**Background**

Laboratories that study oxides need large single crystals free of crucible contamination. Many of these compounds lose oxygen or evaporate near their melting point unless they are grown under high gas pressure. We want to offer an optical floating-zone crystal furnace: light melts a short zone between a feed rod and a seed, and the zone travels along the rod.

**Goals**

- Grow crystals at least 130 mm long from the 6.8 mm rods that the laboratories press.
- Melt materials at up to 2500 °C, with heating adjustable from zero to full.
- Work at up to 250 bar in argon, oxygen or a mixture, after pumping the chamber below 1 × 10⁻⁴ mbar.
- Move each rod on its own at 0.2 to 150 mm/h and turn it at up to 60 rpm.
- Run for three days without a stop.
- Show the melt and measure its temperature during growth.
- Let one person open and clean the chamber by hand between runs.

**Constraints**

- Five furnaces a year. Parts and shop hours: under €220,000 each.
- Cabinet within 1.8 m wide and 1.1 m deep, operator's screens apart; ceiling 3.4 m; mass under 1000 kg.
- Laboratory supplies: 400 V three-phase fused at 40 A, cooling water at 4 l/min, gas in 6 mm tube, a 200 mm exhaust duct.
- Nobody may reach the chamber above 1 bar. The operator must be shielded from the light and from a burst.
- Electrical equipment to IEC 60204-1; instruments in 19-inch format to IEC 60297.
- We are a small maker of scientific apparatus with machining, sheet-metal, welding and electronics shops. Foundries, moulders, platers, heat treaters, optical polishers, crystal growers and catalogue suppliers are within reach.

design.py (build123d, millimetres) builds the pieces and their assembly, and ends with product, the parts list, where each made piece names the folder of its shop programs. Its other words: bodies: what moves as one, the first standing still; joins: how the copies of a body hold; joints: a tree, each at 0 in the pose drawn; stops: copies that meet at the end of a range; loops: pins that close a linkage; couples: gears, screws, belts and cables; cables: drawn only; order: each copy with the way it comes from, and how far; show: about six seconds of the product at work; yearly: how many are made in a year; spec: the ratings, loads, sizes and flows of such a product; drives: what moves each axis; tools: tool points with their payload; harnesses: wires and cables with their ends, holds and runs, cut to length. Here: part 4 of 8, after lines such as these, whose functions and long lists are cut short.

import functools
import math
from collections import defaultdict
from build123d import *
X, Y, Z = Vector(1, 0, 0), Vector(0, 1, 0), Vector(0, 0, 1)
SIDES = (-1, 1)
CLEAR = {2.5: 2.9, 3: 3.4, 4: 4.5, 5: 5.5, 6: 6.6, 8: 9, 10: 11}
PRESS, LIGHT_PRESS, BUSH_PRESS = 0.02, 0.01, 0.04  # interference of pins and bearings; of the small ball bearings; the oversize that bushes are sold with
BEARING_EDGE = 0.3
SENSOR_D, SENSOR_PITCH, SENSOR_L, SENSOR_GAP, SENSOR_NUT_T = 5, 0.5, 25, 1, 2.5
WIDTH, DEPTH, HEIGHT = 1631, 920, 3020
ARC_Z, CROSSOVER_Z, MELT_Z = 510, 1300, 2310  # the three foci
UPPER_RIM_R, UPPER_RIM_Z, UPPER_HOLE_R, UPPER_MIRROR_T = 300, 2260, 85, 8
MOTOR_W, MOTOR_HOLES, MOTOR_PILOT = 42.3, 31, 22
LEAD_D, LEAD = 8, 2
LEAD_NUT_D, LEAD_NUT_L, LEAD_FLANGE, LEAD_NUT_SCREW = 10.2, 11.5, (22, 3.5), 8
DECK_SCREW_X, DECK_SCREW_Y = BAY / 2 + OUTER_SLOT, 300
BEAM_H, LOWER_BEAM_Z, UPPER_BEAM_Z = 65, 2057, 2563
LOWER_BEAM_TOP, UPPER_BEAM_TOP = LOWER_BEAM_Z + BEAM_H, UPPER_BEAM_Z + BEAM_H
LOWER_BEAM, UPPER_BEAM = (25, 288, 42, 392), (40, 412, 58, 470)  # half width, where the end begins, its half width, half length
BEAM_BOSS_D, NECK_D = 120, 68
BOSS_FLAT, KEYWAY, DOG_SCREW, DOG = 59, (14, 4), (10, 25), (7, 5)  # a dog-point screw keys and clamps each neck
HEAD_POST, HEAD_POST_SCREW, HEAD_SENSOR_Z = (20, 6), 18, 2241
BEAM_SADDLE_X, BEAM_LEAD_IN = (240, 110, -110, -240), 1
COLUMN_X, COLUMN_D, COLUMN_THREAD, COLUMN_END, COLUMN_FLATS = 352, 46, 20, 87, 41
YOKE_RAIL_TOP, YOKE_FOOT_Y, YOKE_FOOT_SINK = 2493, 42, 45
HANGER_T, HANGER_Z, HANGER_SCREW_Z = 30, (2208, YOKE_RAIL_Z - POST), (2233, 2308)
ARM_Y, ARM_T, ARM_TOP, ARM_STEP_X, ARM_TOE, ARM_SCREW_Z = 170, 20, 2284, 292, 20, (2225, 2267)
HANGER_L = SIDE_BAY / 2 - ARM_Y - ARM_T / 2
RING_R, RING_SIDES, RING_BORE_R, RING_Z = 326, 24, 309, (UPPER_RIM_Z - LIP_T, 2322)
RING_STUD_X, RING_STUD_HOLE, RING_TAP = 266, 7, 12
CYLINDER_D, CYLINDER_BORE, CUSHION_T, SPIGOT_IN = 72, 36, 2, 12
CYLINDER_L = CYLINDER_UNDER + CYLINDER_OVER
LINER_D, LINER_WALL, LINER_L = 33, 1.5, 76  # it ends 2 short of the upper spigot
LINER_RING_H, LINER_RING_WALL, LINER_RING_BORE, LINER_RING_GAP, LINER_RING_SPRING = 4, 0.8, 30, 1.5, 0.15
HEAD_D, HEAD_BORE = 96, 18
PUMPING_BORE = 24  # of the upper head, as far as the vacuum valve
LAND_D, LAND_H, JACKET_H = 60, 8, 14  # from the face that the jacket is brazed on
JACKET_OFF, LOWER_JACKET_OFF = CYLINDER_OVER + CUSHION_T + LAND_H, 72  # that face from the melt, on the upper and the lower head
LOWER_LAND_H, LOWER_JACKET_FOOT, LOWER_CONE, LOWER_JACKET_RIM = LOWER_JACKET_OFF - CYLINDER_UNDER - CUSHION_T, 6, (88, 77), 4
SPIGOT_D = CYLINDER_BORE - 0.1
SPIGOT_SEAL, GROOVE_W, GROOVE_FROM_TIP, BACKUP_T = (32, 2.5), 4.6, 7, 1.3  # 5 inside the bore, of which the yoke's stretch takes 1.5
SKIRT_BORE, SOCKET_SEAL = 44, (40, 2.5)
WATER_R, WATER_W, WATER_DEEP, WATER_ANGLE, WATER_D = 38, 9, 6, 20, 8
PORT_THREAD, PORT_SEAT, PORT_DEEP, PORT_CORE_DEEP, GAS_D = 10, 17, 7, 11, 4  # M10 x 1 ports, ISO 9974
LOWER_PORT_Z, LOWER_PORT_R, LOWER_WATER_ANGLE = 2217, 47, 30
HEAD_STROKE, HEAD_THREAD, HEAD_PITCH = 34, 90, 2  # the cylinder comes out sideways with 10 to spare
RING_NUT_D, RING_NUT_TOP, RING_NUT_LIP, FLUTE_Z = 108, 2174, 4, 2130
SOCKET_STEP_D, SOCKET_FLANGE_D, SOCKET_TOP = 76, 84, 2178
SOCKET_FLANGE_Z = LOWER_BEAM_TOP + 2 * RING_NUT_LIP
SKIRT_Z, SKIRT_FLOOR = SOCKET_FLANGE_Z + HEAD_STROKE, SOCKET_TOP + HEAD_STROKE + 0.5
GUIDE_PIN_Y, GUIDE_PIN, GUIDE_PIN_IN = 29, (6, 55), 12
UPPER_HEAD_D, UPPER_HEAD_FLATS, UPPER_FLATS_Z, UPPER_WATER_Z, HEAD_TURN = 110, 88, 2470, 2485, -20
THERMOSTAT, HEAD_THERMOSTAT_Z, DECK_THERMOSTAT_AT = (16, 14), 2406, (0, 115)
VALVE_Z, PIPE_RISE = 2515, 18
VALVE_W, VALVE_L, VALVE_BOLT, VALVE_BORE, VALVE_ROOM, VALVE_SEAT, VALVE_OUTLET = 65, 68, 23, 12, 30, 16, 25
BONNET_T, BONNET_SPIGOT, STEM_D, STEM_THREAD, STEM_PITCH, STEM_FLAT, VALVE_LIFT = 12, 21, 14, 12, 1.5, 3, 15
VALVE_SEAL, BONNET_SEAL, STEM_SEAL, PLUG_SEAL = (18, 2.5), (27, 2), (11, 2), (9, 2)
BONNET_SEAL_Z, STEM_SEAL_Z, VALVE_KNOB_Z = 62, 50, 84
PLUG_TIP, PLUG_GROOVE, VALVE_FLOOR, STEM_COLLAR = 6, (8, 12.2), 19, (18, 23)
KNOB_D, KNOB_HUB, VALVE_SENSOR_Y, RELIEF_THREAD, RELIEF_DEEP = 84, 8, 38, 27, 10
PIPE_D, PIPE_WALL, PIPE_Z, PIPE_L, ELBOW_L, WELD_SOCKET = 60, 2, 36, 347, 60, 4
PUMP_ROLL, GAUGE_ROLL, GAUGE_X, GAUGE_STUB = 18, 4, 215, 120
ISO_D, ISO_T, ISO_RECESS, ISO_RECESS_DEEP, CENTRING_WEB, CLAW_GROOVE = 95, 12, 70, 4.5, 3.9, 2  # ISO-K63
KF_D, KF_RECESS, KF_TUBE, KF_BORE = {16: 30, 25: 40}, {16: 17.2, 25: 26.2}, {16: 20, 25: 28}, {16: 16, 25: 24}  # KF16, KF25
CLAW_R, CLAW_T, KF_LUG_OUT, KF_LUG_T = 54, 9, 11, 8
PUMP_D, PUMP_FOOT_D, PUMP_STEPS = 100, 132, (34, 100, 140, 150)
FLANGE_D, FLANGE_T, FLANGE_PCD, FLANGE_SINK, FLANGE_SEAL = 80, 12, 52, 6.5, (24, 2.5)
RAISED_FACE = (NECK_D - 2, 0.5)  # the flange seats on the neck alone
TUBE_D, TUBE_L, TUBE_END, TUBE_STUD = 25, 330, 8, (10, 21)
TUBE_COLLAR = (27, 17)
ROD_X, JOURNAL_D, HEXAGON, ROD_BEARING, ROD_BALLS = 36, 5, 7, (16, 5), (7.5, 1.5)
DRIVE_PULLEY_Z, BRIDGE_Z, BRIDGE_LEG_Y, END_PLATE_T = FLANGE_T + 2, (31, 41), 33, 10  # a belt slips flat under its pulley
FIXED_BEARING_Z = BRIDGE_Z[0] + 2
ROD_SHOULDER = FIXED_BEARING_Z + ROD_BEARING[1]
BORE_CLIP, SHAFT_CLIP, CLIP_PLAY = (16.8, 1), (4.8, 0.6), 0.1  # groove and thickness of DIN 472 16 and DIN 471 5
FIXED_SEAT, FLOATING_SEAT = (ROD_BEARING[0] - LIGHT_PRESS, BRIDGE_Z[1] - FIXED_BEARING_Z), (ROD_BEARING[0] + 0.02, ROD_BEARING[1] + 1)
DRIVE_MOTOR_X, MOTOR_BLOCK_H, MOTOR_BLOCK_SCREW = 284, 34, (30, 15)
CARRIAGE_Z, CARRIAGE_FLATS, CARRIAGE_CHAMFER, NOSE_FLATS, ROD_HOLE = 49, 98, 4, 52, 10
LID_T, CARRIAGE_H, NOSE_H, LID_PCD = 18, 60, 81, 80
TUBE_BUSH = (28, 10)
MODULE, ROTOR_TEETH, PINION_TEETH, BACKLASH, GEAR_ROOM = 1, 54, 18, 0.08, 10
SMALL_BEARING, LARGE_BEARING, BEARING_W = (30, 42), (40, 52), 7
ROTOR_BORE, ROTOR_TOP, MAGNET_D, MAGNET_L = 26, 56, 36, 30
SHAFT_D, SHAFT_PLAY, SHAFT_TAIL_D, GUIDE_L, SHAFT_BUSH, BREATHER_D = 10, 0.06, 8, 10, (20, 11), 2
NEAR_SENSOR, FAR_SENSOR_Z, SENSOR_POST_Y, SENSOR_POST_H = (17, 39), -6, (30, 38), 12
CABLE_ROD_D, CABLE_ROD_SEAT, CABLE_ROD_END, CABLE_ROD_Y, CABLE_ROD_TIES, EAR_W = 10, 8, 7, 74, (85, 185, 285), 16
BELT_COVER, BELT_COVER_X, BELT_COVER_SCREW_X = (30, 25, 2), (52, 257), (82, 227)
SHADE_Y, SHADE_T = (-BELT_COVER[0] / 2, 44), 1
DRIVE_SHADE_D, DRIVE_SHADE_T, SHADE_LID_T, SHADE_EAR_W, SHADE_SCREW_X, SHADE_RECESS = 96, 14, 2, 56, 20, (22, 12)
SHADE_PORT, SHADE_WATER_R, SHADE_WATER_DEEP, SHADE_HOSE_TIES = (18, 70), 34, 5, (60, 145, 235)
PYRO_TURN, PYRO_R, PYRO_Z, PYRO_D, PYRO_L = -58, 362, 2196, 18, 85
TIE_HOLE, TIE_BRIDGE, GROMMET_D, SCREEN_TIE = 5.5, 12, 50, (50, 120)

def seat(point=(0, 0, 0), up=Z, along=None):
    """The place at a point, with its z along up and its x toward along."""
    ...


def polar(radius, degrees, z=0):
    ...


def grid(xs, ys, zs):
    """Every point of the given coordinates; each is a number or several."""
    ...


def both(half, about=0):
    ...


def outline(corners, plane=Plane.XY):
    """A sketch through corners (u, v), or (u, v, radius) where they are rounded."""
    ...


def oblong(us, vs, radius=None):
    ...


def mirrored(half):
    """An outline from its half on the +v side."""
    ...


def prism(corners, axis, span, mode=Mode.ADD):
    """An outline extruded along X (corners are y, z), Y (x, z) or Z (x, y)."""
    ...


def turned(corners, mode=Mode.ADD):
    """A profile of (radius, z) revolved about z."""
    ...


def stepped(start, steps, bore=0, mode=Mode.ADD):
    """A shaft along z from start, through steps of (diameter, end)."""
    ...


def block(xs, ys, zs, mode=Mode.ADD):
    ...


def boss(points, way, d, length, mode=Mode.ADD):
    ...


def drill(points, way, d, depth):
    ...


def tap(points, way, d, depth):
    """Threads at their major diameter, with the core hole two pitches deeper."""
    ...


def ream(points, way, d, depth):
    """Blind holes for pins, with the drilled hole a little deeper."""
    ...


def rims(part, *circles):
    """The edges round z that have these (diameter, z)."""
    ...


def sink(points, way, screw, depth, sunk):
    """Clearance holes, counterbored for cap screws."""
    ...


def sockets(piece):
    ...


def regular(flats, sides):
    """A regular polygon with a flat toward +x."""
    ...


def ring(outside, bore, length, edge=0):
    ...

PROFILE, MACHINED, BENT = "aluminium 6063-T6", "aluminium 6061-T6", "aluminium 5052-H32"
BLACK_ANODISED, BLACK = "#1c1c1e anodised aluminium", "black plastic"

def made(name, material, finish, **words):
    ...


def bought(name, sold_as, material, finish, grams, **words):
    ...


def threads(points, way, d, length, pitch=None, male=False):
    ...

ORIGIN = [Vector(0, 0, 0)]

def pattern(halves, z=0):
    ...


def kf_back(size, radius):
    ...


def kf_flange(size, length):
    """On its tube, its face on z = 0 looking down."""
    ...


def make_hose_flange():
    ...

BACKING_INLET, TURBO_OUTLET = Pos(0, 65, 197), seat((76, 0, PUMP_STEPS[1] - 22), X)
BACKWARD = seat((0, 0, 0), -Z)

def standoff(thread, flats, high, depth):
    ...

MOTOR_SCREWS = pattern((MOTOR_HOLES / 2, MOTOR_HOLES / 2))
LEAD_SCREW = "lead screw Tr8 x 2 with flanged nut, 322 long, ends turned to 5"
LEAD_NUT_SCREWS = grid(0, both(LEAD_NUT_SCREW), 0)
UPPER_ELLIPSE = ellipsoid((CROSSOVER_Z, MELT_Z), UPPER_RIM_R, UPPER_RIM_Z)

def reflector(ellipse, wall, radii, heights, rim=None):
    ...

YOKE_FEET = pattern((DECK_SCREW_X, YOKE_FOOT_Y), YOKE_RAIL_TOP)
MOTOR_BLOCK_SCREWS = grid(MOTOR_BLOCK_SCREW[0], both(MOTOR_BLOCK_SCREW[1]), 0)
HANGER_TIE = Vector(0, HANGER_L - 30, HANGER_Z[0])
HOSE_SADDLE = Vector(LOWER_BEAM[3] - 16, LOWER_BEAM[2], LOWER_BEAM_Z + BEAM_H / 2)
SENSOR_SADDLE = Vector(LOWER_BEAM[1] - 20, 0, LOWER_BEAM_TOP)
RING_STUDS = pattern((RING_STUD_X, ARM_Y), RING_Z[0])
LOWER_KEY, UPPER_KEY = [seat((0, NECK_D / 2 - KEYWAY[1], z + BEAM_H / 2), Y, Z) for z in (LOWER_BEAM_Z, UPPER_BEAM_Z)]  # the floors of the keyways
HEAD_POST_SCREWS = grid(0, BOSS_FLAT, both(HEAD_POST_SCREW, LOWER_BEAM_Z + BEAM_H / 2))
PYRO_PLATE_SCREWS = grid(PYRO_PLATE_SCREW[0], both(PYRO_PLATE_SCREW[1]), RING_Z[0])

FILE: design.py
def beam(sizes, z, outward):
    """A crossbeam with a boss for the head's neck; the drive's motors stand on its outward face."""
    arm, step, end, half = sizes
    quarter = [(half, end, 6), (step, end, 6), (step - (end - arm), arm, 20)]
    with BuildSketch(Plane.XY.offset(z), mode=Mode.PRIVATE) as plan:
        add(outline(mirrored(quarter + [(-x, y, radius) for x, y, radius in quarter[::-1]])))
        Circle(BEAM_BOSS_D / 2)
        fillet([v for v in plan.vertices() if abs(v.X) < BEAM_BOSS_D / 2 and math.isclose(abs(v.Y), arm)], 20)
        add(outline(oblong(both(BEAM_BOSS_D / 2), (BOSS_FLAT, BEAM_BOSS_D))), mode=Mode.SUBTRACT)
    extrude(plan.sketch, amount=BEAM_H)
    drill([(0, 0, z)], Z, NECK_D, BEAM_H)
    drill(grid(both(COLUMN_X), 0, z), Z, COLUMN_THREAD + 0.2, BEAM_H)
    chamfer([edge for edge in edges() if edge.is_closed], BEAM_LEAD_IN)
    tap(grid(BEAM_SADDLE_X, arm, z + BEAM_H / 2), -Y, 5, 10)
    drill([(0, BOSS_FLAT, z + BEAM_H / 2)], -Y, DOG_SCREW[0], BOSS_FLAT)
    tap(grid([side * x for side in SIDES for x in BELT_COVER_SCREW_X], 0, z + BEAM_H * (outward > 0)), Z * -outward, 4, 8)
    tap(pattern((DRIVE_MOTOR_X + MOTOR_BLOCK_SCREW[0], MOTOR_BLOCK_SCREW[1]), z + BEAM_H * (outward > 0)), Z * -outward, 5, 10)


@made("Lower beam", "alloy steel 34CrNiMo6", "nickel")
def make_lower_beam():
    with BuildPart() as part:
        beam(LOWER_BEAM, LOWER_BEAM_Z, -1)
        tap([HOSE_SADDLE, *HEAD_POST_SCREWS], -Y, 5, 10)
        tap([SENSOR_SADDLE], -Z, 5, 10)
    return part.part


@made("Upper beam", "alloy steel 34CrNiMo6", "nickel")
def make_upper_beam():
    with BuildPart() as part:
        beam(UPPER_BEAM, UPPER_BEAM_Z, 1)
        sink([(p.X, p.Y, UPPER_BEAM_TOP) for p in YOKE_FEET], -Z, 6, BEAM_H, YOKE_FOOT_SINK)
        tap(grid(both(DECK_SCREW_X), 0, UPPER_BEAM_TOP), -Z, 10, 20)  # for eye bolts
    return part.part


@bought("Dog screw", "set screw with dog point M10 x 25, ISO 4028", "steel", "blackened steel", 11, threads=threads([Z * DOG[1]], Z, DOG_SCREW[0], DOG_SCREW[1] - DOG[1], male=True))
def make_dog_screw():
    with BuildPart() as part:
        stepped(0, [DOG, DOG_SCREW])
        prism(regular(5, 6), Z, (DOG_SCREW[1] - 6, DOG_SCREW[1]), Mode.SUBTRACT)
    return part.part


@made("Head sensor post", MACHINED, "aluminium")
def make_head_sensor_post():  # its sensor sees the rim of the lower jacket only in the last half turn of the ring nut
    wide, thick = HEAD_POST
    with BuildPart() as part:
        block(both(wide / 2), (BOSS_FLAT, BOSS_FLAT + thick), (LOWER_BEAM_Z + 4, HEAD_SENSOR_Z + 8))
        drill(HEAD_POST_SCREWS, Y, CLEAR[5], thick)
        drill([(0, BOSS_FLAT, HEAD_SENSOR_Z)], Y, SENSOR_D, thick)
    return part.part


@made("Column", "alloy steel 34CrNiMo6", "nickel")
def make_column():
    with BuildPart() as part:
        stepped(LOWER_BEAM_TOP - COLUMN_END, [(COLUMN_THREAD, LOWER_BEAM_TOP), (COLUMN_D, UPPER_BEAM_Z), (COLUMN_THREAD, UPPER_BEAM_Z + COLUMN_END)])
        chamfer(part.edges().group_by(Axis.Z)[0] + part.edges().group_by(Axis.Z)[-1], 1.5)
        for side in SIDES:
            block(both(COLUMN_D / 2), (side * COLUMN_FLATS / 2, side * COLUMN_D), (UPPER_BEAM_Z - 42, UPPER_BEAM_Z - 20), Mode.SUBTRACT)  # spanner flats
    return part.part

@made("Yoke foot", "stainless steel 303", "stainless")
def make_yoke_foot():
    high = UPPER_BEAM_Z - YOKE_RAIL_TOP
    with BuildPart() as part:
        turned([(CLEAR[6] / 2, 0), (17, 0, 7), (17, 36), (11, 42), (11, high), (CLEAR[6] / 2, high)])
    return part.part


@made("Mirror hanger", MACHINED, "#78808c anodised aluminium")
def make_mirror_hanger():
    with BuildPart() as part:
        block(both(HANGER_T / 2), (0, HANGER_L), HANGER_Z)
        tap(grid(0, 0, HANGER_SCREW_Z), Y, 8, 18)
        tap(grid(0, HANGER_L, ARM_SCREW_Z), -Y, 8, 18)
        drill([HANGER_TIE + Vector(HANGER_T / 2, 0, TIE_BRIDGE / 2)], -X, TIE_HOLE, HANGER_T)
    return part.part


@made("Mirror arm", MACHINED, "#565d72 anodised aluminium")
def make_mirror_arm():
    outer, tip, low = DECK_SCREW_X + HANGER_T / 2, RING_STUD_X - 12, HANGER_Z[0]
    with BuildPart() as part:
        prism([(outer, low), (outer, ARM_TOP), (ARM_STEP_X, ARM_TOP, 4), (ARM_STEP_X, low + ARM_TOE, 8), (tip, low + ARM_TOE), (tip, low)], Y, both(ARM_T / 2))
        drill(grid(DECK_SCREW_X, -ARM_T / 2, ARM_SCREW_Z), Y, CLEAR[8], ARM_T)
        drill([(RING_STUD_X, 0, low)], Z, RING_STUD_HOLE, ARM_TOE)
    return part.part


@made("Mirror ring", MACHINED, "#a2a5a0 anodised aluminium")
def make_mirror_ring():
    with BuildPart() as part:
        with BuildSketch(Plane.XY.offset(RING_Z[0])):
            RegularPolygon(RING_R, RING_SIDES)
        extrude(amount=RING_Z[1] - RING_Z[0])
        stepped(RING_Z[0], [(2 * UPPER_RIM_R, UPPER_RIM_Z), (2 * RING_BORE_R, RING_Z[1])], mode=Mode.SUBTRACT)
        tap(RING_STUDS, Z, 6, RING_TAP)
        with Locations(Rot(0, 0, PYRO_TURN)):
            tap(PYRO_PLATE_SCREWS, Z, 5, RING_TAP)
    return part.part


@made("Upper mirror", MACHINED, "#272a48 anodised aluminium", inside="chrome")
def make_upper_mirror():
    return reflector(UPPER_ELLIPSE, UPPER_MIRROR_T, (UPPER_HOLE_R, RING_BORE_R - 0.2), (UPPER_RIM_Z, HEIGHT))


# ---- Chamber
LOWER_NOSE, UPPER_NOSE = seat((0, 0, MELT_Z - LOWER_JACKET_OFF)), seat((0, 0, MELT_Z + JACKET_OFF), -Z, -X)
FLANGE_SCREWS = [polar(FLANGE_PCD / 2, 45 + 90 * k) for k in range(4)]
WATER_ENDS, LOWER_WATER_ENDS = [[polar(WATER_R, angle) for angle in both(half)] for half in (WATER_ANGLE, LOWER_WATER_ANGLE)]
LOWER_PORTS = [seat(polar(LOWER_PORT_R, angle, LOWER_PORT_Z), polar(1, angle), Z) for angle in (0, *both(LOWER_WATER_ANGLE))]  # gas, water, water: all face their hoses
UPPER_PORTS = [seat((UPPER_HEAD_FLATS / 2, 0, VALVE_Z), X, Z)] + [seat((-UPPER_HEAD_FLATS / 2, p.Y, UPPER_WATER_Z), -X, Z) for p in WATER_ENDS]
VALVE = seat((0, -UPPER_HEAD_FLATS / 2, VALVE_Z), -Y) * Rot(0, 0, PIPE_RISE)
VALVE_BOLTS = pattern((VALVE_BOLT, VALVE_BOLT))
HEAD_THERMOSTAT = seat((UPPER_HEAD_D / 2 - 1, 0, HEAD_THERMOSTAT_Z), X, Z)


def spigot_steps(tip, bore, seal):
    """A spigot with the groove for its O-ring and backup ring."""
    groove = tip - GROOVE_FROM_TIP
    return [(bore - 0.1, groove), (seal[0], groove + GROOVE_W), (bore - 0.1, tip)]


def keyway(floor):
    with BuildSketch(Plane(floor), mode=Mode.PRIVATE) as slot:
        SlotOverall(KEYWAY[0], DOG[0] + 0.05)
    extrude(slot.sketch, amount=KEYWAY[1], mode=Mode.SUBTRACT)


def head_nose(land):
    """What a head holds the cylinder with; z runs toward the melt."""
    with BuildPart() as part:
        stepped(0, [(LAND_D, land)] + spigot_steps(land + CUSHION_T + SPIGOT_IN, CYLINDER_BORE, SPIGOT_SEAL))
        chamfer(part.edges().group_by(Axis.Z)[-1], 0.8)
    return part.part


def water_way(ends, port_depth):
    """A groove under the jacket, open between its inlet and outlet."""
    with BuildPart() as part:
        with BuildSketch():
            SlotArc(Edge.make_three_point_arc(ends[0], (-WATER_R, 0), ends[1]), WATER_W)
        extrude(amount=WATER_DEEP, dir=-Z)
        boss(ends, -Z, WATER_D, port_depth + 3)
    return part.part


def head_ports(ports):
    with Locations(*ports):
        drill(ORIGIN, Z, PORT_SEAT, 5)
        drill(ORIGIN, -Z, PORT_THREAD, PORT_DEEP + 1)
        drill(ORIGIN, -Z, PORT_THREAD - 1, PORT_CORE_DEEP)
    with Locations(ports[0]):
        drill(ORIGIN, -Z, GAS_D, UPPER_HEAD_FLATS / 2)


@made("Lower head", "nickel alloy 400", "stainless", threads=threads([(0, 0, SKIRT_Z)], Z, HEAD_THREAD, RING_NUT_TOP - SOCKET_FLANGE_Z - 4, HEAD_PITCH, male=True))
def make_lower_head():
    shoulder, face = RING_NUT_TOP + HEAD_STROKE, MELT_Z - LOWER_JACKET_OFF
    with BuildPart() as part:
        stepped(SKIRT_Z, [(HEAD_THREAD, shoulder - 4), (HEAD_THREAD - 3, shoulder), (HEAD_D, face)])
        chamfer(rims(part, (HEAD_THREAD, SKIRT_Z)), 1.5)
        add(LOWER_NOSE * head_nose(LOWER_LAND_H))
        add(LOWER_NOSE * water_way(LOWER_WATER_ENDS, face - LOWER_PORT_Z), mode=Mode.SUBTRACT)
        stepped(SKIRT_Z, [(SKIRT_BORE, SKIRT_FLOOR), (HEAD_BORE, MELT_Z)], mode=Mode.SUBTRACT)
        turned([(0, SKIRT_Z), (SKIRT_BORE / 2 + 1, SKIRT_Z), (SKIRT_BORE / 2, SKIRT_Z + 3), (0, SKIRT_Z + 3)], Mode.SUBTRACT)  # lead-in for the seal
        ream([(0, GUIDE_PIN_Y, SKIRT_Z)], Z, GUIDE_PIN[0] + 0.1, GUIDE_PIN[1] - GUIDE_PIN_IN + 2)
        head_ports(LOWER_PORTS)
    return part.part


@made("Upper head", "nickel alloy 400", "stainless")
def make_upper_head():
    face = MELT_Z + JACKET_OFF
    with BuildPart() as part:
        stepped(face, [(UPPER_HEAD_D, UPPER_BEAM_Z), (NECK_D - 0.05, UPPER_BEAM_TOP)])
        chamfer(part.edges().group_by(Axis.Z)[-1], 1)
        with PolarLocations(UPPER_HEAD_FLATS / 2, 4):
            block((0, 20), both(UPPER_HEAD_D / 2), (UPPER_FLATS_Z, UPPER_BEAM_Z), Mode.SUBTRACT)
        add(UPPER_NOSE * head_nose(LAND_H))
        add(UPPER_NOSE * water_way(WATER_ENDS, UPPER_WATER_Z - face), mode=Mode.SUBTRACT)
        drill([(0, 0, MELT_Z)], Z, HEAD_BORE, UPPER_BEAM_TOP - MELT_Z)
        drill([(0, 0, MELT_Z)], Z, PUMPING_BORE, VALVE_Z + VALVE_BORE - MELT_Z)
        head_ports(UPPER_PORTS)
        keyway(Rot(0, 0, -HEAD_TURN) * UPPER_KEY)
        with Locations(HEAD_THERMOSTAT):
            drill(ORIGIN, Z, PORT_SEAT, 5)
            tap(ORIGIN, -Z, 4, 8)
        with Locations(VALVE):
            drill(ORIGIN, -Z, VALVE_BORE, UPPER_HEAD_FLATS / 2)
            tap(VALVE_BOLTS, -Z, 6, 12)
        with Locations(Pos(0, 0, UPPER_BEAM_TOP) * Rot(0, 0, -HEAD_TURN)):
            tap(FLANGE_SCREWS, -Z, 6, 13)
    return part.part


@made("Water jacket", "stainless steel 316L", "stainless")
def make_water_jacket():
    with BuildPart() as part:
        stepped(0, [(HEAD_D, JACKET_H)])
        chamfer(part.edges().group_by(Axis.Z)[-1], 2)
        stepped(0, [(LAND_D + 0.1, LAND_H), (CYLINDER_D + 1, JACKET_H)], mode=Mode.SUBTRACT)
    return part.part


@made("Lower jacket", "stainless steel 316L", "stainless")
def make_lower_jacket():
    (foot, tip), top = LOWER_CONE, LOWER_LAND_H + LOWER_JACKET_RIM
    with BuildPart() as part:
        turned([(0, 0), (HEAD_D / 2, 0), (HEAD_D / 2, LOWER_JACKET_FOOT), (foot / 2, LOWER_JACKET_FOOT), (tip / 2, top), (0, top)])
        chamfer(rims(part, (HEAD_D, LOWER_JACKET_FOOT)), 2)
        stepped(0, [(LAND_D + 0.1, LOWER_LAND_H), (CYLINDER_D + 1, top)], mode=Mode.SUBTRACT)
    return part.part


@made("Head socket", "nickel alloy 400", "stainless")
def make_head_socket():
    """Its spigot is wider than the cylinder's bore: 300 bar push the lower head shut with 15 kN, and jam the ring nut with 200 N m."""
    with BuildPart() as part:
        stepped(LOWER_BEAM_Z, [(NECK_D - 0.05, LOWER_BEAM_TOP), (SOCKET_STEP_D, LOWER_BEAM_TOP + RING_NUT_LIP), (SOCKET_FLANGE_D, SOCKET_FLANGE_Z)] + spigot_steps(SOCKET_TOP, SKIRT_BORE, SOCKET_SEAL))
        chamfer(part.edges().group_by(Axis.Z)[0] + part.edges().group_by(Axis.Z)[-1], 0.8)
        drill([(0, 0, LOWER_BEAM_Z)], Z, HEAD_BORE, SOCKET_TOP - LOWER_BEAM_Z)
        ream([(0, GUIDE_PIN_Y, SOCKET_FLANGE_Z)], -Z, GUIDE_PIN[0] - PRESS, GUIDE_PIN_IN)
        tap([p + Z * LOWER_BEAM_Z for p in FLANGE_SCREWS], Z, 6, 13)
        keyway(LOWER_KEY)
    return part.part


@made("Ring nut", "aluminium 7075-T6", "#4a1812 anodised aluminium", threads=threads([(0, 0, SOCKET_FLANGE_Z)], Z, HEAD_THREAD, RING_NUT_TOP - SOCKET_FLANGE_Z, HEAD_PITCH))
def make_ring_nut():
    with BuildPart() as part:
        stepped(LOWER_BEAM_TOP, [(RING_NUT_D, RING_NUT_TOP)])
        chamfer(part.edges().filter_by(GeomType.CIRCLE), 1.5)
        stepped(LOWER_BEAM_TOP, [(SOCKET_STEP_D + 0.1, LOWER_BEAM_TOP + RING_NUT_LIP - 0.1), (HEAD_THREAD + 1, SOCKET_FLANGE_Z), (HEAD_THREAD, RING_NUT_TOP)], mode=Mode.SUBTRACT)
        drill([polar(RING_NUT_D / 2 + 4, 45 * k, FLUTE_Z) for k in range(8)], Z, 14, RING_NUT_TOP - FLUTE_Z)  # finger flutes
    return part.part


@made("Pressure cylinder", "crystal sapphire", "clear")
def make_pressure_cylinder():
    with BuildPart() as part:
        stepped(-CYLINDER_L / 2, [(CYLINDER_D, CYLINDER_L / 2)], CYLINDER_BORE)
        chamfer(part.edges().filter_by(GeomType.CIRCLE), 1)
    return part.part


@made("Liner", "quartz glass", "clear")
def make_liner():
    return ring(LINER_D, LINER_D - 2 * LINER_WALL, LINER_L)


@made("Liner ring", "nickel alloy 200", "nickel", flexible=True)
def make_liner_ring():
    """A slit cup that springs in the cylinder's bore and carries the liner, so that the two go in and out as one. Pure nickel does not burn in oxygen at 300 bar."""
    rim = CYLINDER_BORE + LINER_RING_SPRING
    with BuildPart() as part:
        stepped(0, [(rim, LINER_RING_H)])
        chamfer(part.edges().group_by(Axis.Z)[-1], 0.3)
        stepped(0, [(LINER_RING_BORE, LINER_RING_WALL), (rim - 2 * LINER_RING_WALL, LINER_RING_H)], mode=Mode.SUBTRACT)
        block(both(LINER_RING_GAP / 2), (0, CYLINDER_BORE), (0, LINER_RING_H), Mode.SUBTRACT)
    return part.part


@made("Cushion washer", "PEEK", "#b9a88a plastic")
def make_cushion_washer():  # keeps metal off the sapphire
    return ring(CYLINDER_D, SPIGOT_D - 0.05, CUSHION_T)


def backup_ring(bore, seal):
    with BuildPart() as part:
        stepped(0, [(bore, BACKUP_T)], seal[0])
        block((0, bore), both(0.25), (0, BACKUP_T), Mode.SUBTRACT)  # a scarf cut
    return part.part


@bought("Backup ring", "split backup ring 32 x 36 x 1.3, PTFE", "PTFE", "white plastic", 0.6, flexible=True)
def make_backup_ring():
    return backup_ring(CYLINDER_BORE, SPIGOT_SEAL)


@bought("Socket backup ring", "split backup ring 40 x 44 x 1.3, PTFE", "PTFE", "white plastic", 0.7, flexible=True)
def make_socket_backup_ring():
    return backup_ring(SKIRT_BORE, SOCKET_SEAL)


@bought("Plug backup ring", "split backup ring 9 x 12 x 1.3, PTFE", "PTFE", "white plastic", 0.14, flexible=True)
def make_plug_backup_ring():
    return backup_ring(VALVE_BORE, PLUG_SEAL)


@bought("Thermostat", "bimetal thermal cut-out with M4 stud, opens at 80 C, reset by hand, 24 V 2 A, with lead", "brass", "nickel", 14, threads=threads(ORIGIN, -Z, 4, 6, male=True))
def make_thermostat():
    with BuildPart() as part:
        stepped(-6, [(4, 0), (THERMOSTAT[0], 4), (THERMOSTAT[0] - 2, THERMOSTAT[1])])
        prism(regular(THERMOSTAT[0] + 1, 6), Z, (4, 9))
    return part.part


@bought("Tube fitting", "straight compression fitting M10 x 1 for 6 mm tube, 316, 400 bar", "stainless steel 316", "stainless", 30, threads=threads(ORIGIN, -Z, PORT_THREAD, PORT_DEEP, 1, male=True))
def make_tube_fitting():
    with BuildPart() as part:
        stepped(-PORT_DEEP, [(PORT_THREAD, 0), (11, 14)])
        for span in ((0, 7), (13, 26)):
            prism(regular(14, 6), Z, span)
        stepped(-PORT_DEEP, [(4, 12), (6, 26)], mode=Mode.SUBTRACT)
    return part.part


# ---- Vacuum valve, pipe and pump
ELBOW = Pos(PIPE_L, 0, PIPE_Z) * Rot(-PUMP_ROLL, 0, 0)
GAUGE_PORT = Pos(GAUGE_X - PIPE_L, 0, 0) * Rot(PUMP_ROLL - GAUGE_ROLL, 0, 0)  # from the elbow
STEM_SHOULDER, VALVE_TURNS = VALVE_L - VALVE_LIFT, 360 * VALVE_LIFT / STEM_PITCH


def groove_depth(seal):
    """It squeezes the O-ring by a quarter."""
    return 0.76 * seal[1]


def face_groove(seal):
    """For an O-ring in the face z = 0."""
    bore, cord = seal
    stepped(0, [(bore + 2.7 * cord, groove_depth(seal))], bore, Mode.SUBTRACT)


def shaft_groove(seal, z):
    bore, cord = seal
    stepped(z - 0.7 * cord, [(bore + 4 * cord, z + 0.7 * cord)], bore, Mode.SUBTRACT)


@made("Valve body", "nickel alloy 400", "stainless")
def make_valve_body():
    with BuildPart() as part:
        prism(oblong(both(VALVE_W / 2), both(VALVE_W / 2), 1), Z, (0, VALVE_L))
        turned([(0, 0), (VALVE_BORE / 2, 0), (VALVE_BORE / 2, VALVE_SEAT), (VALVE_BORE / 2 + 1.2, VALVE_FLOOR), (VALVE_ROOM / 2, VALVE_FLOOR), (VALVE_ROOM / 2, VALVE_L - 2), (VALVE_ROOM / 2 + 0.8, VALVE_L), (0, VALVE_L)], Mode.SUBTRACT)
        drill([(-VALVE_W / 2, 0, PIPE_Z)], X, VALVE_OUTLET, VALVE_W)
        drill([(-VALVE_W / 2, 0, PIPE_Z)], X, RELIEF_THREAD, RELIEF_DEEP + 4)
        face_groove(VALVE_SEAL)
        drill(VALVE_BOLTS, Z, CLEAR[6], VALVE_L)
    return part.part


@made("Valve bonnet", "bronze CuAl10", "bronze", threads=threads([(0, 0, VALVE_L)], Z, STEM_THREAD, BONNET_T, STEM_PITCH))
def make_valve_bonnet():
    with BuildPart() as part:
        prism(oblong(both(VALVE_W / 2), (-VALVE_W / 2, VALVE_SENSOR_Y + 6), 4), Z, (VALVE_L, VALVE_L + BONNET_T))
        drill([(0, VALVE_SENSOR_Y, VALVE_L)], Z, SENSOR_D, BONNET_T)
        stepped(VALVE_L - BONNET_SPIGOT, [(VALVE_ROOM - 0.1, VALVE_L)])
        shaft_groove(BONNET_SEAL, BONNET_SEAL_Z)
        stepped(VALVE_L - BONNET_SPIGOT, [(STEM_D, VALVE_L), (STEM_THREAD, VALVE_L + BONNET_T)], mode=Mode.SUBTRACT)
        chamfer(part.edges().group_by(Axis.Z)[0], 0.6)  # lead-ins for the seals
        drill(VALVE_BOLTS, Z, CLEAR[6], VALVE_L + BONNET_T)
    return part.part


@made("Valve stem", "nickel alloy 400", "stainless", threads=threads([(0, 0, STEM_SHOULDER + 3)], Z, STEM_THREAD, VALVE_KNOB_Z - STEM_SHOULDER - 3, STEM_PITCH, male=True))
def make_valve_stem():
    """Its plug seals in the port by an O-ring and its backup ring, so the knob needs no force; the thread holds the 3.4 kN of the gas."""
    with BuildPart() as part:
        stepped(PLUG_TIP, [(VALVE_BORE - 0.1, VALVE_FLOOR), STEM_COLLAR, (STEM_D - 0.1, STEM_SHOULDER), (STEM_THREAD - 2.2, STEM_SHOULDER + 3), (STEM_THREAD, VALVE_KNOB_Z), (8, VALVE_KNOB_Z + 16)])
        chamfer(rims(part, (STEM_THREAD, VALVE_KNOB_Z)), 1)
        chamfer(part.edges().group_by(Axis.Z)[0], 0.5)
        stepped(PLUG_GROOVE[0], [(VALVE_ROOM, PLUG_GROOVE[1])], PLUG_SEAL[0], Mode.SUBTRACT)
        shaft_groove(STEM_SEAL, STEM_SEAL_Z)
        block((STEM_FLAT, 5), both(4), (VALVE_KNOB_Z + 1, VALVE_KNOB_Z + 16), Mode.SUBTRACT)  # flat for the knob's screw
    return part.part


@bought("Valve knob", "solid disc handwheel 84, aluminium, bore 8, with M5 cross thread", "aluminium", BLACK_ANODISED, 150, threads=threads([(4, 0, 5)], X, 5, 8))
def make_valve_knob():  # a sensor under its rim sees it within a third of a turn of shut
    rim = KNOB_D / 2
    with BuildPart() as part:
        turned([(4, 0), (12, 0), (12, KNOB_HUB), (rim, KNOB_HUB, 1), (rim, 24, 4), (rim - 10, 24, 4), (rim - 12, 14), (12, 14), (12, 20), (0, 20), (0, 17), (4, 17)])
        drill([(0, 0, 5)], X, 5, 12)
    return part.part


@bought("Relief valve", "vacuum-tight relief valve DN20, M27 x 2 with seal, opens at 0.3 bar, 316L", "stainless steel 316L", "stainless", 190, threads=threads(ORIGIN, -Z, RELIEF_THREAD, RELIEF_DEEP, 2, male=True))
def make_relief_valve():  # it lets out what a failed plug seal would pass to pipe, gauge and pumps
    with BuildPart() as part:
        stepped(-RELIEF_DEEP, [(RELIEF_THREAD, 0), (32, 34)])
        prism(regular(36, 6), Z, (2, 10))
        drill([Z * -RELIEF_DEEP], Z, 20, RELIEF_DEEP + 10)
        for k in range(4):
            drill([Z * 22], polar(1, 90 * k), 12, 16)  # outlets behind the poppet
        stepped(14, [(24, 30)], mode=Mode.SUBTRACT)
    return part.part


MITRE = Plane((0, 0, 0), z_dir=(1, 0, 1))


@made("Vacuum pipe", "stainless steel 316L", "stainless")
def make_vacuum_pipe():
    start = VALVE_W / 2 - PIPE_L
    with BuildPart() as part:
        boss([(start, 0, 0)], X, PIPE_D, PIPE_D - start)
        drill([(start, 0, 0)], X, PIPE_D - 2 * PIPE_WALL, PIPE_D - start)
        split(bisect_by=MITRE, keep=Keep.BOTTOM)
        with Locations(GAUGE_PORT):
            drill(ORIGIN, Z, KF_TUBE[25], PIPE_D)
    return part.part


@made("Vacuum elbow", "stainless steel 316L", "stainless")
def make_vacuum_elbow():
    with BuildPart() as part:
        stepped(-PIPE_D, [(PIPE_D, ELBOW_L - ISO_T + WELD_SOCKET)], PIPE_D - 2 * PIPE_WALL)
        split(bisect_by=MITRE, keep=Keep.TOP)
    return part.part


def iso_flange(bore):
    """ISO-K63, its face on z = 0 looking down."""
    stepped(0, [(ISO_D, ISO_T)], bore)
    drill(ORIGIN, Z, ISO_RECESS, ISO_RECESS_DEEP)
    stepped(ISO_T - CLAW_GROOVE, [(ISO_D - 5, ISO_T)], ISO_D - 15, Mode.SUBTRACT)


@made("Pump flange", "stainless steel 316L", "stainless")
def make_pump_flange():
    with BuildPart() as part:
        iso_flange(PIPE_D - 2 * PIPE_WALL)
        drill([(0, 0, ISO_T)], -Z, PIPE_D + 0.2, WELD_SOCKET)
    return part.part


@made("Gauge stub", "stainless steel 316L", "stainless")
def make_gauge_stub():
    with BuildPart() as part:
        kf_flange(25, GAUGE_STUB - PIPE_D / 2 + 6)
    return part.part


def centring_ring(lip):
    with BuildPart() as part:
        stepped(-2, [(lip, 0), (lip + 2, CENTRING_WEB), (lip, CENTRING_WEB + 2)], lip - 2.5)
    return part.part


@bought("Pump centring ring", "centering ring ISO-K63, stainless", "stainless steel 304", "stainless", 22)
def make_pump_centring_ring():
    return centring_ring(ISO_RECESS - 0.3)


@bought("Gauge centring ring", "centering ring KF25, stainless", "stainless steel 304", "stainless", 8)
def make_gauge_centring_ring():
    return centring_ring(KF_RECESS[25] - 0.2)


@bought("Hose centring ring", "centering ring KF16, stainless", "stainless steel 304", "stainless", 5)
def make_hose_centring_ring():
    return centring_ring(KF_RECESS[16] - 0.2)


def claw(hole):
    """One jaw, hooked in the groove behind a flange whose face is z = 0."""
    inner, hook, rim, outer = ISO_D / 2 - 6.5, ISO_D / 2 - 3.5, ISO_D / 2 + 0.5, CLAW_R + 8
    with BuildPart() as part:
        prism([(inner, ISO_T - CLAW_GROOVE), (hook, ISO_T - CLAW_GROOVE), (hook, ISO_T + 0.5), (rim, ISO_T + 0.5), (rim, 0), (outer, 0), (outer, ISO_T + CLAW_T), (inner + 4, ISO_T + CLAW_T), (inner, ISO_T + 4)], Y, both(8))
        drill([(CLAW_R, 0, 0)], Z, hole, ISO_T + CLAW_T)
    return part.part


@bought("Plain claw", "ISO-K claw clamp 63-100, plain jaw for M8", "steel", "zinc steel", 38)
def make_plain_claw():
    return claw(CLEAR[8])


@bought("Tapped claw", "ISO-K claw clamp 63-100, jaw tapped M8", "steel", "zinc steel", 40, threads=threads([(CLAW_R, 0, 0)], Z, 8, ISO_T + CLAW_T))
def make_tapped_claw():
    return claw(8)


def kf_lug(size):
    return KF_D[size] / 2 + KF_LUG_OUT


def clamp_thread(size):
    return threads([(-kf_lug(size), 0.5, 0)], Y, 4, KF_LUG_T - 0.5)


def clamp_half(size):
    bore, root, lug = KF_TUBE[size] / 2 + 1.5, KF_D[size] / 2 + 2.2, kf_lug(size)
    with BuildPart() as part:
        stepped(-8.5, [(KF_D[size] + 12, 8.5)])
        block(both(lug + 5), (0, KF_LUG_T), both(5))
        turned(mirrored([(0, 9), (bore, 9), (bore, CENTRING_WEB / 2 + kf_back(size, bore)), (root, CENTRING_WEB / 2 + kf_back(size, root))]), Mode.SUBTRACT)
        split(bisect_by=Plane.ZX.offset(0.5), keep=Keep.TOP)
        drill([(lug, 0, 0)], Y, CLEAR[4], KF_LUG_T)
        drill([(-lug, 0, 0)], Y, 4, KF_LUG_T)
    return part.part


@bought("Gauge clamp half", "half of a bolted KF25 clamp", "aluminium", "aluminium", 22, threads=clamp_thread(25))
def make_gauge_clamp_half():
    return clamp_half(25)


@bought("Hose clamp half", "half of a bolted KF16 clamp", "aluminium", "aluminium", 16, threads=clamp_thread(16))
def make_hose_clamp_half():
    return clamp_half(16)


@bought("Vacuum gauge", "vacuum gauge KF25, wide range, cold cathode, 24 V 2 W", "stainless steel 304", "white paint", 600)
def make_vacuum_gauge():
    with BuildPart() as part:
        kf_flange(25, 30)
        turned([(0, 30), (31.5, 30, 3), (31.5, 120, 3), (25, 120), (25, 118), (0, 118)])
        sockets("Vacuum gauge")
    return part.part


TURBO = "turbomolecular pump ISO-K63, 70 l/s, backing KF16, 24 V 110 W"


@bought("Turbo pump case", TURBO, "stainless steel 304", "stainless", 1500)
def make_turbo_pump_case():
    (neck, body), outlet = PUMP_STEPS[:2], TURBO_OUTLET * BACKWARD * make_hose_flange()
    with BuildPart() as part:
        iso_flange(ISO_RECESS - 4)
        turned([(33, ISO_T), (38, ISO_T), (38, neck - 6), (PUMP_D / 2, neck), (PUMP_D / 2, body), (0, body), (0, neck), (33, neck)])
        add(outlet)
    return part.part


@bought("Turbo pump foot", TURBO, "aluminium", "#d0121a paint", 1500)
def make_turbo_pump_foot():
    low, high = PUMP_STEPS[1:3]
    with BuildPart() as part:
        turned([(0, low), (PUMP_FOOT_D / 2, low, 4), (PUMP_FOOT_D / 2, high, 2), (0, high)])
        sockets("Turbo pump foot")
    return part.part


@bought("Turbo pump cover", TURBO, "aluminium", "chrome", 200)
def make_turbo_pump_cover():
    low, high = PUMP_STEPS[2:]
    with BuildPart() as part:
        turned([(0, low), (PUMP_FOOT_D / 2 - 3, low), (PUMP_FOOT_D / 2 - 3, low + 4), (12, high), (0, high)])
    return part.part


# ---- Pulling drives
RODS = grid(both(ROD_X), 0, 0)  # the lead screw, the hexagon shaft
BRIDGE_SCREWS = grid(0, both(BRIDGE_LEG_Y), 0)
SHADE_SCREWS, SHADE_PORTS = grid(both(SHADE_SCREW_X), 0, 0), grid(both(SHADE_PORT[0]), SHADE_PORT[1], 0)
LID_SCREWS = [polar(LID_PCD / 2, 45 + 90 * k) for k in range(4)]


@made("Pressure tube", "nickel alloy K-500", "stainless")
def make_pressure_tube():
    with BuildPart() as part:
        stepped(0, [RAISED_FACE, (FLANGE_D, FLANGE_T), TUBE_COLLAR, (TUBE_D - 0.05, TUBE_L), (TUBE_STUD[0], TUBE_L + TUBE_STUD[1])])
        chamfer(part.edges().group_by(Axis.Z)[-1] + rims(part, (TUBE_D - 0.05, TUBE_L)), 1)
        fillet(rims(part, (TUBE_COLLAR[0], FLANGE_T)), 3)
        stepped(0, [SHAFT_BUSH, (HEAD_BORE, TUBE_L - TUBE_END)], mode=Mode.SUBTRACT)
        face_groove(FLANGE_SEAL)
        sink([p + Z * FLANGE_T for p in FLANGE_SCREWS], -Z, 6, FLANGE_T, FLANGE_SINK)
        drill(BRIDGE_SCREWS, Z, 5, FLANGE_T)
    return part.part


def rod_plate(span, bore, wide, face, into, bearing_seat):
    """A plate round the tube, with a seat in one face for a bearing of each rod, and an ear for the cable rod."""
    quarter, ear = [(ROD_X + 14, 12, 5), (wide / 2 + 1, wide, 5)], CABLE_ROD_Y + EAR_W / 2
    prism(mirrored(quarter + [(-x, y, radius) for x, y, radius in quarter[::-1]]), Z, span)
    prism([(-EAR_W / 2, wide), (EAR_W / 2, wide), (EAR_W / 2, ear, 5), (-EAR_W / 2, ear, 5)], Z, span)
    fillet([edge for edge in edges().filter_by(Axis.Z) if math.isclose(abs(edge.center().X), EAR_W / 2) and math.isclose(edge.center().Y, wide)], 4.5)
    drill([(0, CABLE_ROD_Y, 0)], Z, CABLE_ROD_SEAT, span[1])
    drill(ORIGIN, Z, bore, span[1])
    drill([p + Z * face for p in RODS], into, ROD_BEARING[0] - 3, bearing_seat[1] + 2)
    drill([p + Z * face for p in RODS], into, *bearing_seat)


@made("Drive bridge", MACHINED, "#8d8e8a anodised aluminium")
def make_drive_bridge():
    """Each fixed bearing lies between a shoulder and a circlip, whichever way up the drive stands."""
    with BuildPart() as part:
        rod_plate(BRIDGE_Z, TUBE_D + 0.1, 46, BRIDGE_Z[1], -Z, FIXED_SEAT)
        drill([p + Z * ROD_SHOULDER for p in RODS], Z, BORE_CLIP[0], BORE_CLIP[1] + CLIP_PLAY)
        for y in both(BRIDGE_LEG_Y):
            prism(oblong(both(10), both(5.5, y), 2), Z, (FLANGE_T, BRIDGE_Z[0]))
        drill(BRIDGE_SCREWS, Z, CLEAR[5], BRIDGE_Z[1])
        drill([(*NEAR_SENSOR, BRIDGE_Z[0])], Z, SENSOR_D, BRIDGE_Z[1] - BRIDGE_Z[0])
    return part.part


@made("Drive end plate", MACHINED, "#8d8e8a anodised aluminium")
def make_drive_end_plate():
    """Its two bearings float, so that the nut on the tube loads neither."""
    with BuildPart() as part:
        rod_plate((0, END_PLATE_T), TUBE_STUD[0] + 0.1, 28, 0, Z, FLOATING_SEAT)
        drill(SHADE_SCREWS, Z, 4, END_PLATE_T)
        prism(oblong(both(EAR_W / 2 - 2), SENSOR_POST_Y, 1), Z, (-SENSOR_POST_H, 0))
        drill([(0, SENSOR_POST_Y[0], FAR_SENSOR_Z)], Y, SENSOR_D, SENSOR_POST_Y[1] - SENSOR_POST_Y[0])
    return part.part


@made("Cable rod", "stainless steel 303", "stainless")
def make_cable_rod():  # shut in between bridge and end plate; keeps the far sensor's lead off the carriage
    end = CABLE_ROD_SEAT - 0.05
    with BuildPart() as part:
        stepped(BRIDGE_Z[1] - CABLE_ROD_END, [(end, BRIDGE_Z[1]), (CABLE_ROD_D, TUBE_L - 0.1), (end, TUBE_L + CABLE_ROD_END)])
        chamfer(part.edges().group_by(Axis.Z)[0] + part.edges().group_by(Axis.Z)[-1], 0.5)
    return part.part


@made("Motor block", MACHINED, "#8d8e8a anodised aluminium")
def make_motor_block():
    with BuildPart() as part:
        prism(oblong((-24, MOTOR_BLOCK_SCREW[0] + 8), both(25), 2), Z, (0, MOTOR_BLOCK_H))
        prism(oblong((-40, 21), both(20.5), 6.5), Z, (0, BRIDGE_Z[0]), Mode.SUBTRACT)  # room for pulley and belt
        drill(ORIGIN, Z, MOTOR_PILOT + 0.1, MOTOR_BLOCK_H)
        drill(MOTOR_SCREWS, Z, CLEAR[3], MOTOR_BLOCK_H)
        with BuildSketch(), Locations(*MOTOR_BLOCK_SCREWS):
            SlotCenterToCenter(3, CLEAR[5])  # to tension the belt
        extrude(amount=MOTOR_BLOCK_H, mode=Mode.SUBTRACT)
    return part.part


@made("Belt cover", PROFILE, "#8d8e8a anodised aluminium")
def make_belt_cover():  # keeps fingers off a drive belt
    wide, high, wall = BELT_COVER
    with BuildPart() as part:
        block(BELT_COVER_X, both(wide / 2), (0, high))
        block(BELT_COVER_X, both(wide / 2 - wall), (0, high - wall), Mode.SUBTRACT)
        drill(grid(BELT_COVER_SCREW_X, 0, 0), Z, CLEAR[4], high)
    return part.part


@made("Light shade", BENT, "aluminium")
def make_light_shade():  # polished; shades a belt cover and the cables behind the lower beam
    with BuildPart() as part:
        prism(oblong(BELT_COVER_X, SHADE_Y, 3), Z, (0, SHADE_T))
        drill(grid(BELT_COVER_SCREW_X, 0, 0), Z, CLEAR[4], SHADE_T)
    return part.part


def shade_plate(thickness):
    with BuildSketch(mode=Mode.PRIVATE) as plan:
        Circle(DRIVE_SHADE_D / 2)
        add(outline(oblong(both(SHADE_EAR_W / 2), (0, CABLE_ROD_Y + EAR_W / 2), 8)))
        fillet([v for v in plan.vertices() if math.isclose(abs(v.X), SHADE_EAR_W / 2) and v.Y < DRIVE_SHADE_D / 2], 10)
    extrude(plan.sketch, amount=thickness)
    drill(SHADE_SCREWS, Z, CLEAR[4], thickness)

@made("Drive shade", "copper", "black paint", threads=threads(SHADE_PORTS, Z, PORT_THREAD, DRIVE_SHADE_T - SHADE_WATER_DEEP, 1))
def make_drive_shade():
    """A water-cooled beam stop for 560 W. Its shadow holds the seed drive over the whole stroke, and the cables and hoses round the lower head."""
    (x, y), knee = SHADE_PORT, math.sqrt(SHADE_WATER_R ** 2 - SHADE_PORT[0] ** 2)
    with BuildPart() as part:
        shade_plate(DRIVE_SHADE_T)
        with BuildSketch(Plane.XY.offset(DRIVE_SHADE_T)):
            SlotArc(Edge.make_three_point_arc((-x, knee), (0, -SHADE_WATER_R), (x, knee)), WATER_W)
            with Locations(*grid(both(x), (knee + y) / 2, 0)):
                SlotCenterToCenter(y - knee, PORT_THREAD + 1, rotation=90)
        extrude(amount=SHADE_WATER_DEEP, dir=-Z, mode=Mode.SUBTRACT)
        drill(SHADE_PORTS, Z, PORT_THREAD, DRIVE_SHADE_T)
        drill(ORIGIN, Z, *SHADE_RECESS)  # for the tube's nut
    return part.part


@made("Drive shade lid", "copper", "black paint")
def make_drive_shade_lid():  # matt black, so that next to no light goes back down
    with BuildPart() as part:
        shade_plate(SHADE_LID_T)
    return part.part


COVER_POST = BELT_COVER[1] - BELT_COVER[2]


@bought("Cover standoff", f"hexagon standoff M4 x {COVER_POST}, male and female", "brass", "nickel", 7.8, threads=threads(ORIGIN, -Z, 4, 6, male=True) + threads([Z * COVER_POST], -Z, 4, 9))
def make_cover_standoff():
    return standoff(4, 7, COVER_POST, 9)


@bought("Pull screw", LEAD_SCREW, "stainless steel 304", "rolled steel", 100, threads=threads([(0, 0, ROD_SHOULDER)], Z, LEAD_D, TUBE_L - ROD_SHOULDER, LEAD, male=True))
def make_pull_screw():
    with BuildPart() as part:
        stepped(DRIVE_PULLEY_Z, [(JOURNAL_D, ROD_SHOULDER), (LEAD_D, TUBE_L), (JOURNAL_D, TUBE_L + ROD_BEARING[1])])
        stepped(FIXED_BEARING_Z - SHAFT_CLIP[1] - CLIP_PLAY, [(LEAD_D, FIXED_BEARING_Z)], SHAFT_CLIP[0], Mode.SUBTRACT)  # the circlip's groove
        block((JOURNAL_D / 2 - 0.5, JOURNAL_D), both(JOURNAL_D), (0, BRIDGE_Z[0]), Mode.SUBTRACT)
    return part.part


@made("Hexagon shaft", "stainless steel 303", "stainless")
def make_hexagon_shaft():
    with BuildPart() as part:
        stepped(DRIVE_PULLEY_Z, [(JOURNAL_D, TUBE_L + ROD_BEARING[1])])
        prism(regular(HEXAGON, 6), Z, (ROD_SHOULDER, TUBE_L))
        block((JOURNAL_D / 2 - 0.5, JOURNAL_D), both(JOURNAL_D), (0, BRIDGE_Z[0]), Mode.SUBTRACT)
    return part.part


@bought("Rod bearing outer", "BEARING 625", "bearing steel", "ground steel", 3.5)
def make_rod_bearing_outer():
    low, high = both(ROD_BALLS[1] / 2 - 0.05, ROD_BEARING[1] / 2)
    with BuildPart() as part:
        add(ring(ROD_BEARING[0], 8.6, ROD_BEARING[1], BEARING_EDGE))
        stepped(low, [(ROD_BEARING[0] - 2, high)], ROD_BALLS[0] + 0.1)  # the balls as one ring
    return part.part


def circlip(outside, bore, thickness, eye_r, eye_d):
    """Open toward +x, with an eye for the pliers at each end."""
    eyes = grid(eye_r, both(1.3 * eye_d), 0)
    with BuildPart() as part:
        stepped(0, [(outside, thickness)], bore)
        block((0, outside), both(0.8 * eye_d), (0, thickness), Mode.SUBTRACT)
        boss(eyes, Z, 1.9 * eye_d, thickness)
        drill(eyes, Z, eye_d, thickness)
    return part.part


@bought("Bore circlip", "internal circlip DIN 472, 16 x 1", "spring steel", "blackened steel", 0.5, flexible=True)
def make_bore_circlip():
    return circlip(BORE_CLIP[0], 13.2, BORE_CLIP[1], 5.9, 1.7)


@bought("Shaft circlip", "external circlip DIN 471, 5 x 0.6", "spring steel", "blackened steel", 0.07, flexible=True)
def make_shaft_circlip():
    return circlip(7, *SHAFT_CLIP, 3.5, 1)


@bought("Rod bearing inner", "BEARING 625", "bearing steel", "ground steel", 1.5)
def make_rod_bearing_inner():
    low, high = both(ROD_BALLS[1] / 2, ROD_BEARING[1] / 2)
    with BuildPart() as part:
        add(ring(8.5, JOURNAL_D, ROD_BEARING[1], BEARING_EDGE))
        stepped(low, [(ROD_BEARING[0], high)], ROD_BALLS[0], mode=Mode.SUBTRACT)  # its raceway
    return part.part


@made("Carriage lid", MACHINED, "#8d8e8a anodised aluminium")
def make_carriage_lid():
    with BuildPart() as part:
        prism(regular(CARRIAGE_FLATS, 8), Z, (0, LID_T))
        stepped(0, [TUBE_BUSH, (SMALL_BEARING[1] - 4, LID_T - BEARING_W), (SMALL_BEARING[1] - PRESS, LID_T)], mode=Mode.SUBTRACT)
        drill(RODS, Z, LEAD_NUT_D + 0.2, LID_T)
        tap([p + RODS[0] for p in LEAD_NUT_SCREWS], Z, 3, 7)
        sink(LID_SCREWS, Z, 4, LID_T, 5)
    return part.part


@made("Carriage housing", MACHINED, "#8d8e8a anodised aluminium")
def make_carriage_housing():
    with BuildPart() as part:
        prism(regular(CARRIAGE_FLATS, 8), Z, (LID_T, CARRIAGE_H))
        chamfer(part.edges().group_by(Axis.Z)[-1], CARRIAGE_CHAMFER)
        prism(regular(NOSE_FLATS, 8), Z, (CARRIAGE_H, NOSE_H))
        stepped(LID_T, [(MODULE * (ROTOR_TEETH + 4), LID_T + GEAR_ROOM), (LARGE_BEARING[1] - PRESS, ROTOR_TOP), (LARGE_BEARING[1] - 4, ROTOR_TOP + 1), (TUBE_BUSH[0], NOSE_H)], mode=Mode.SUBTRACT)
        drill([(ROD_X, 0, LID_T)], Z, MODULE * (PINION_TEETH + 4), GEAR_ROOM)
        drill(RODS, Z, ROD_HOLE, CARRIAGE_H)
        tap([p + Z * LID_T for p in LID_SCREWS], Z, 4, 10)
    return part.part


@bought("Carriage bush", "wrapped bush 25 x 28 x 10, PTFE lined", "bronze", "bronze", 10)
def make_carriage_bush():
    return ring(TUBE_BUSH[0] + BUSH_PRESS, TUBE_D, TUBE_BUSH[1])


def gear(teeth, phase):
    """Involute teeth of 20 degrees; the first tooth's middle lies phase pitches from +x."""
    pitch_r = MODULE * teeth / 2
    base_r, root_r, tip_r = pitch_r * math.cos(math.radians(20)), pitch_r - 1.25 * MODULE, pitch_r + MODULE
    involute = lambda r: math.tan(math.acos(min(base_r / r, 1))) - math.acos(min(base_r / r, 1))
    half = lambda r: math.degrees((math.pi * MODULE / 2 - BACKLASH) / (2 * pitch_r) + involute(pitch_r) - involute(r))
    foot_r, edges = max(base_r, root_r), []
    for k in range(teeth):
        middle = (k + phase) * 360 / teeth
        at = lambda r, side: polar(r, middle + side * half(r))
        for side in SIDES:
            edges.append(Edge.make_three_point_arc(at(foot_r, side), at(pitch_r, side), at(tip_r, side)))
            if foot_r > root_r:
                edges.append(Edge.make_line(at(root_r, side), at(foot_r, side)))
        edges.append(Edge.make_three_point_arc(at(tip_r, -1), polar(tip_r, middle), at(tip_r, 1)))
        edges.append(Edge.make_three_point_arc(at(root_r, 1), polar(root_r, middle + 180 / teeth), polar(root_r, middle + 360 / teeth - half(root_r))))
    return Face(Wire.combine(edges)[0])


@made("Magnet rotor", "steel C45", "nickel")
def make_magnet_rotor():
    with BuildPart() as part:
        stepped(LID_T - BEARING_W, [(SMALL_BEARING[0] + PRESS, LID_T), (SMALL_BEARING[0] + 3, LID_T + 1), (LARGE_BEARING[0] + 3, ROTOR_TOP - BEARING_W), (LARGE_BEARING[0] + PRESS, ROTOR_TOP)])
        extrude(Pos(0, 0, LID_T + 1) * gear(ROTOR_TEETH, 0.5), amount=GEAR_ROOM - 2, dir=Z)
        stepped(0, [(ROTOR_BORE, ROTOR_TOP - MAGNET_L), (MAGNET_D + 0.1, ROTOR_TOP)], mode=Mode.SUBTRACT)
    return part.part


@made("Pinion", "bronze CuSn12", "bronze")
def make_pinion():  # slides on the hexagon shaft
    with BuildPart() as part:
        extrude(gear(PINION_TEETH, 0), amount=GEAR_ROOM - 0.1, dir=Z)
        prism(regular(HEXAGON + 0.1, 6), Z, (0, GEAR_ROOM), Mode.SUBTRACT)
    return part.part
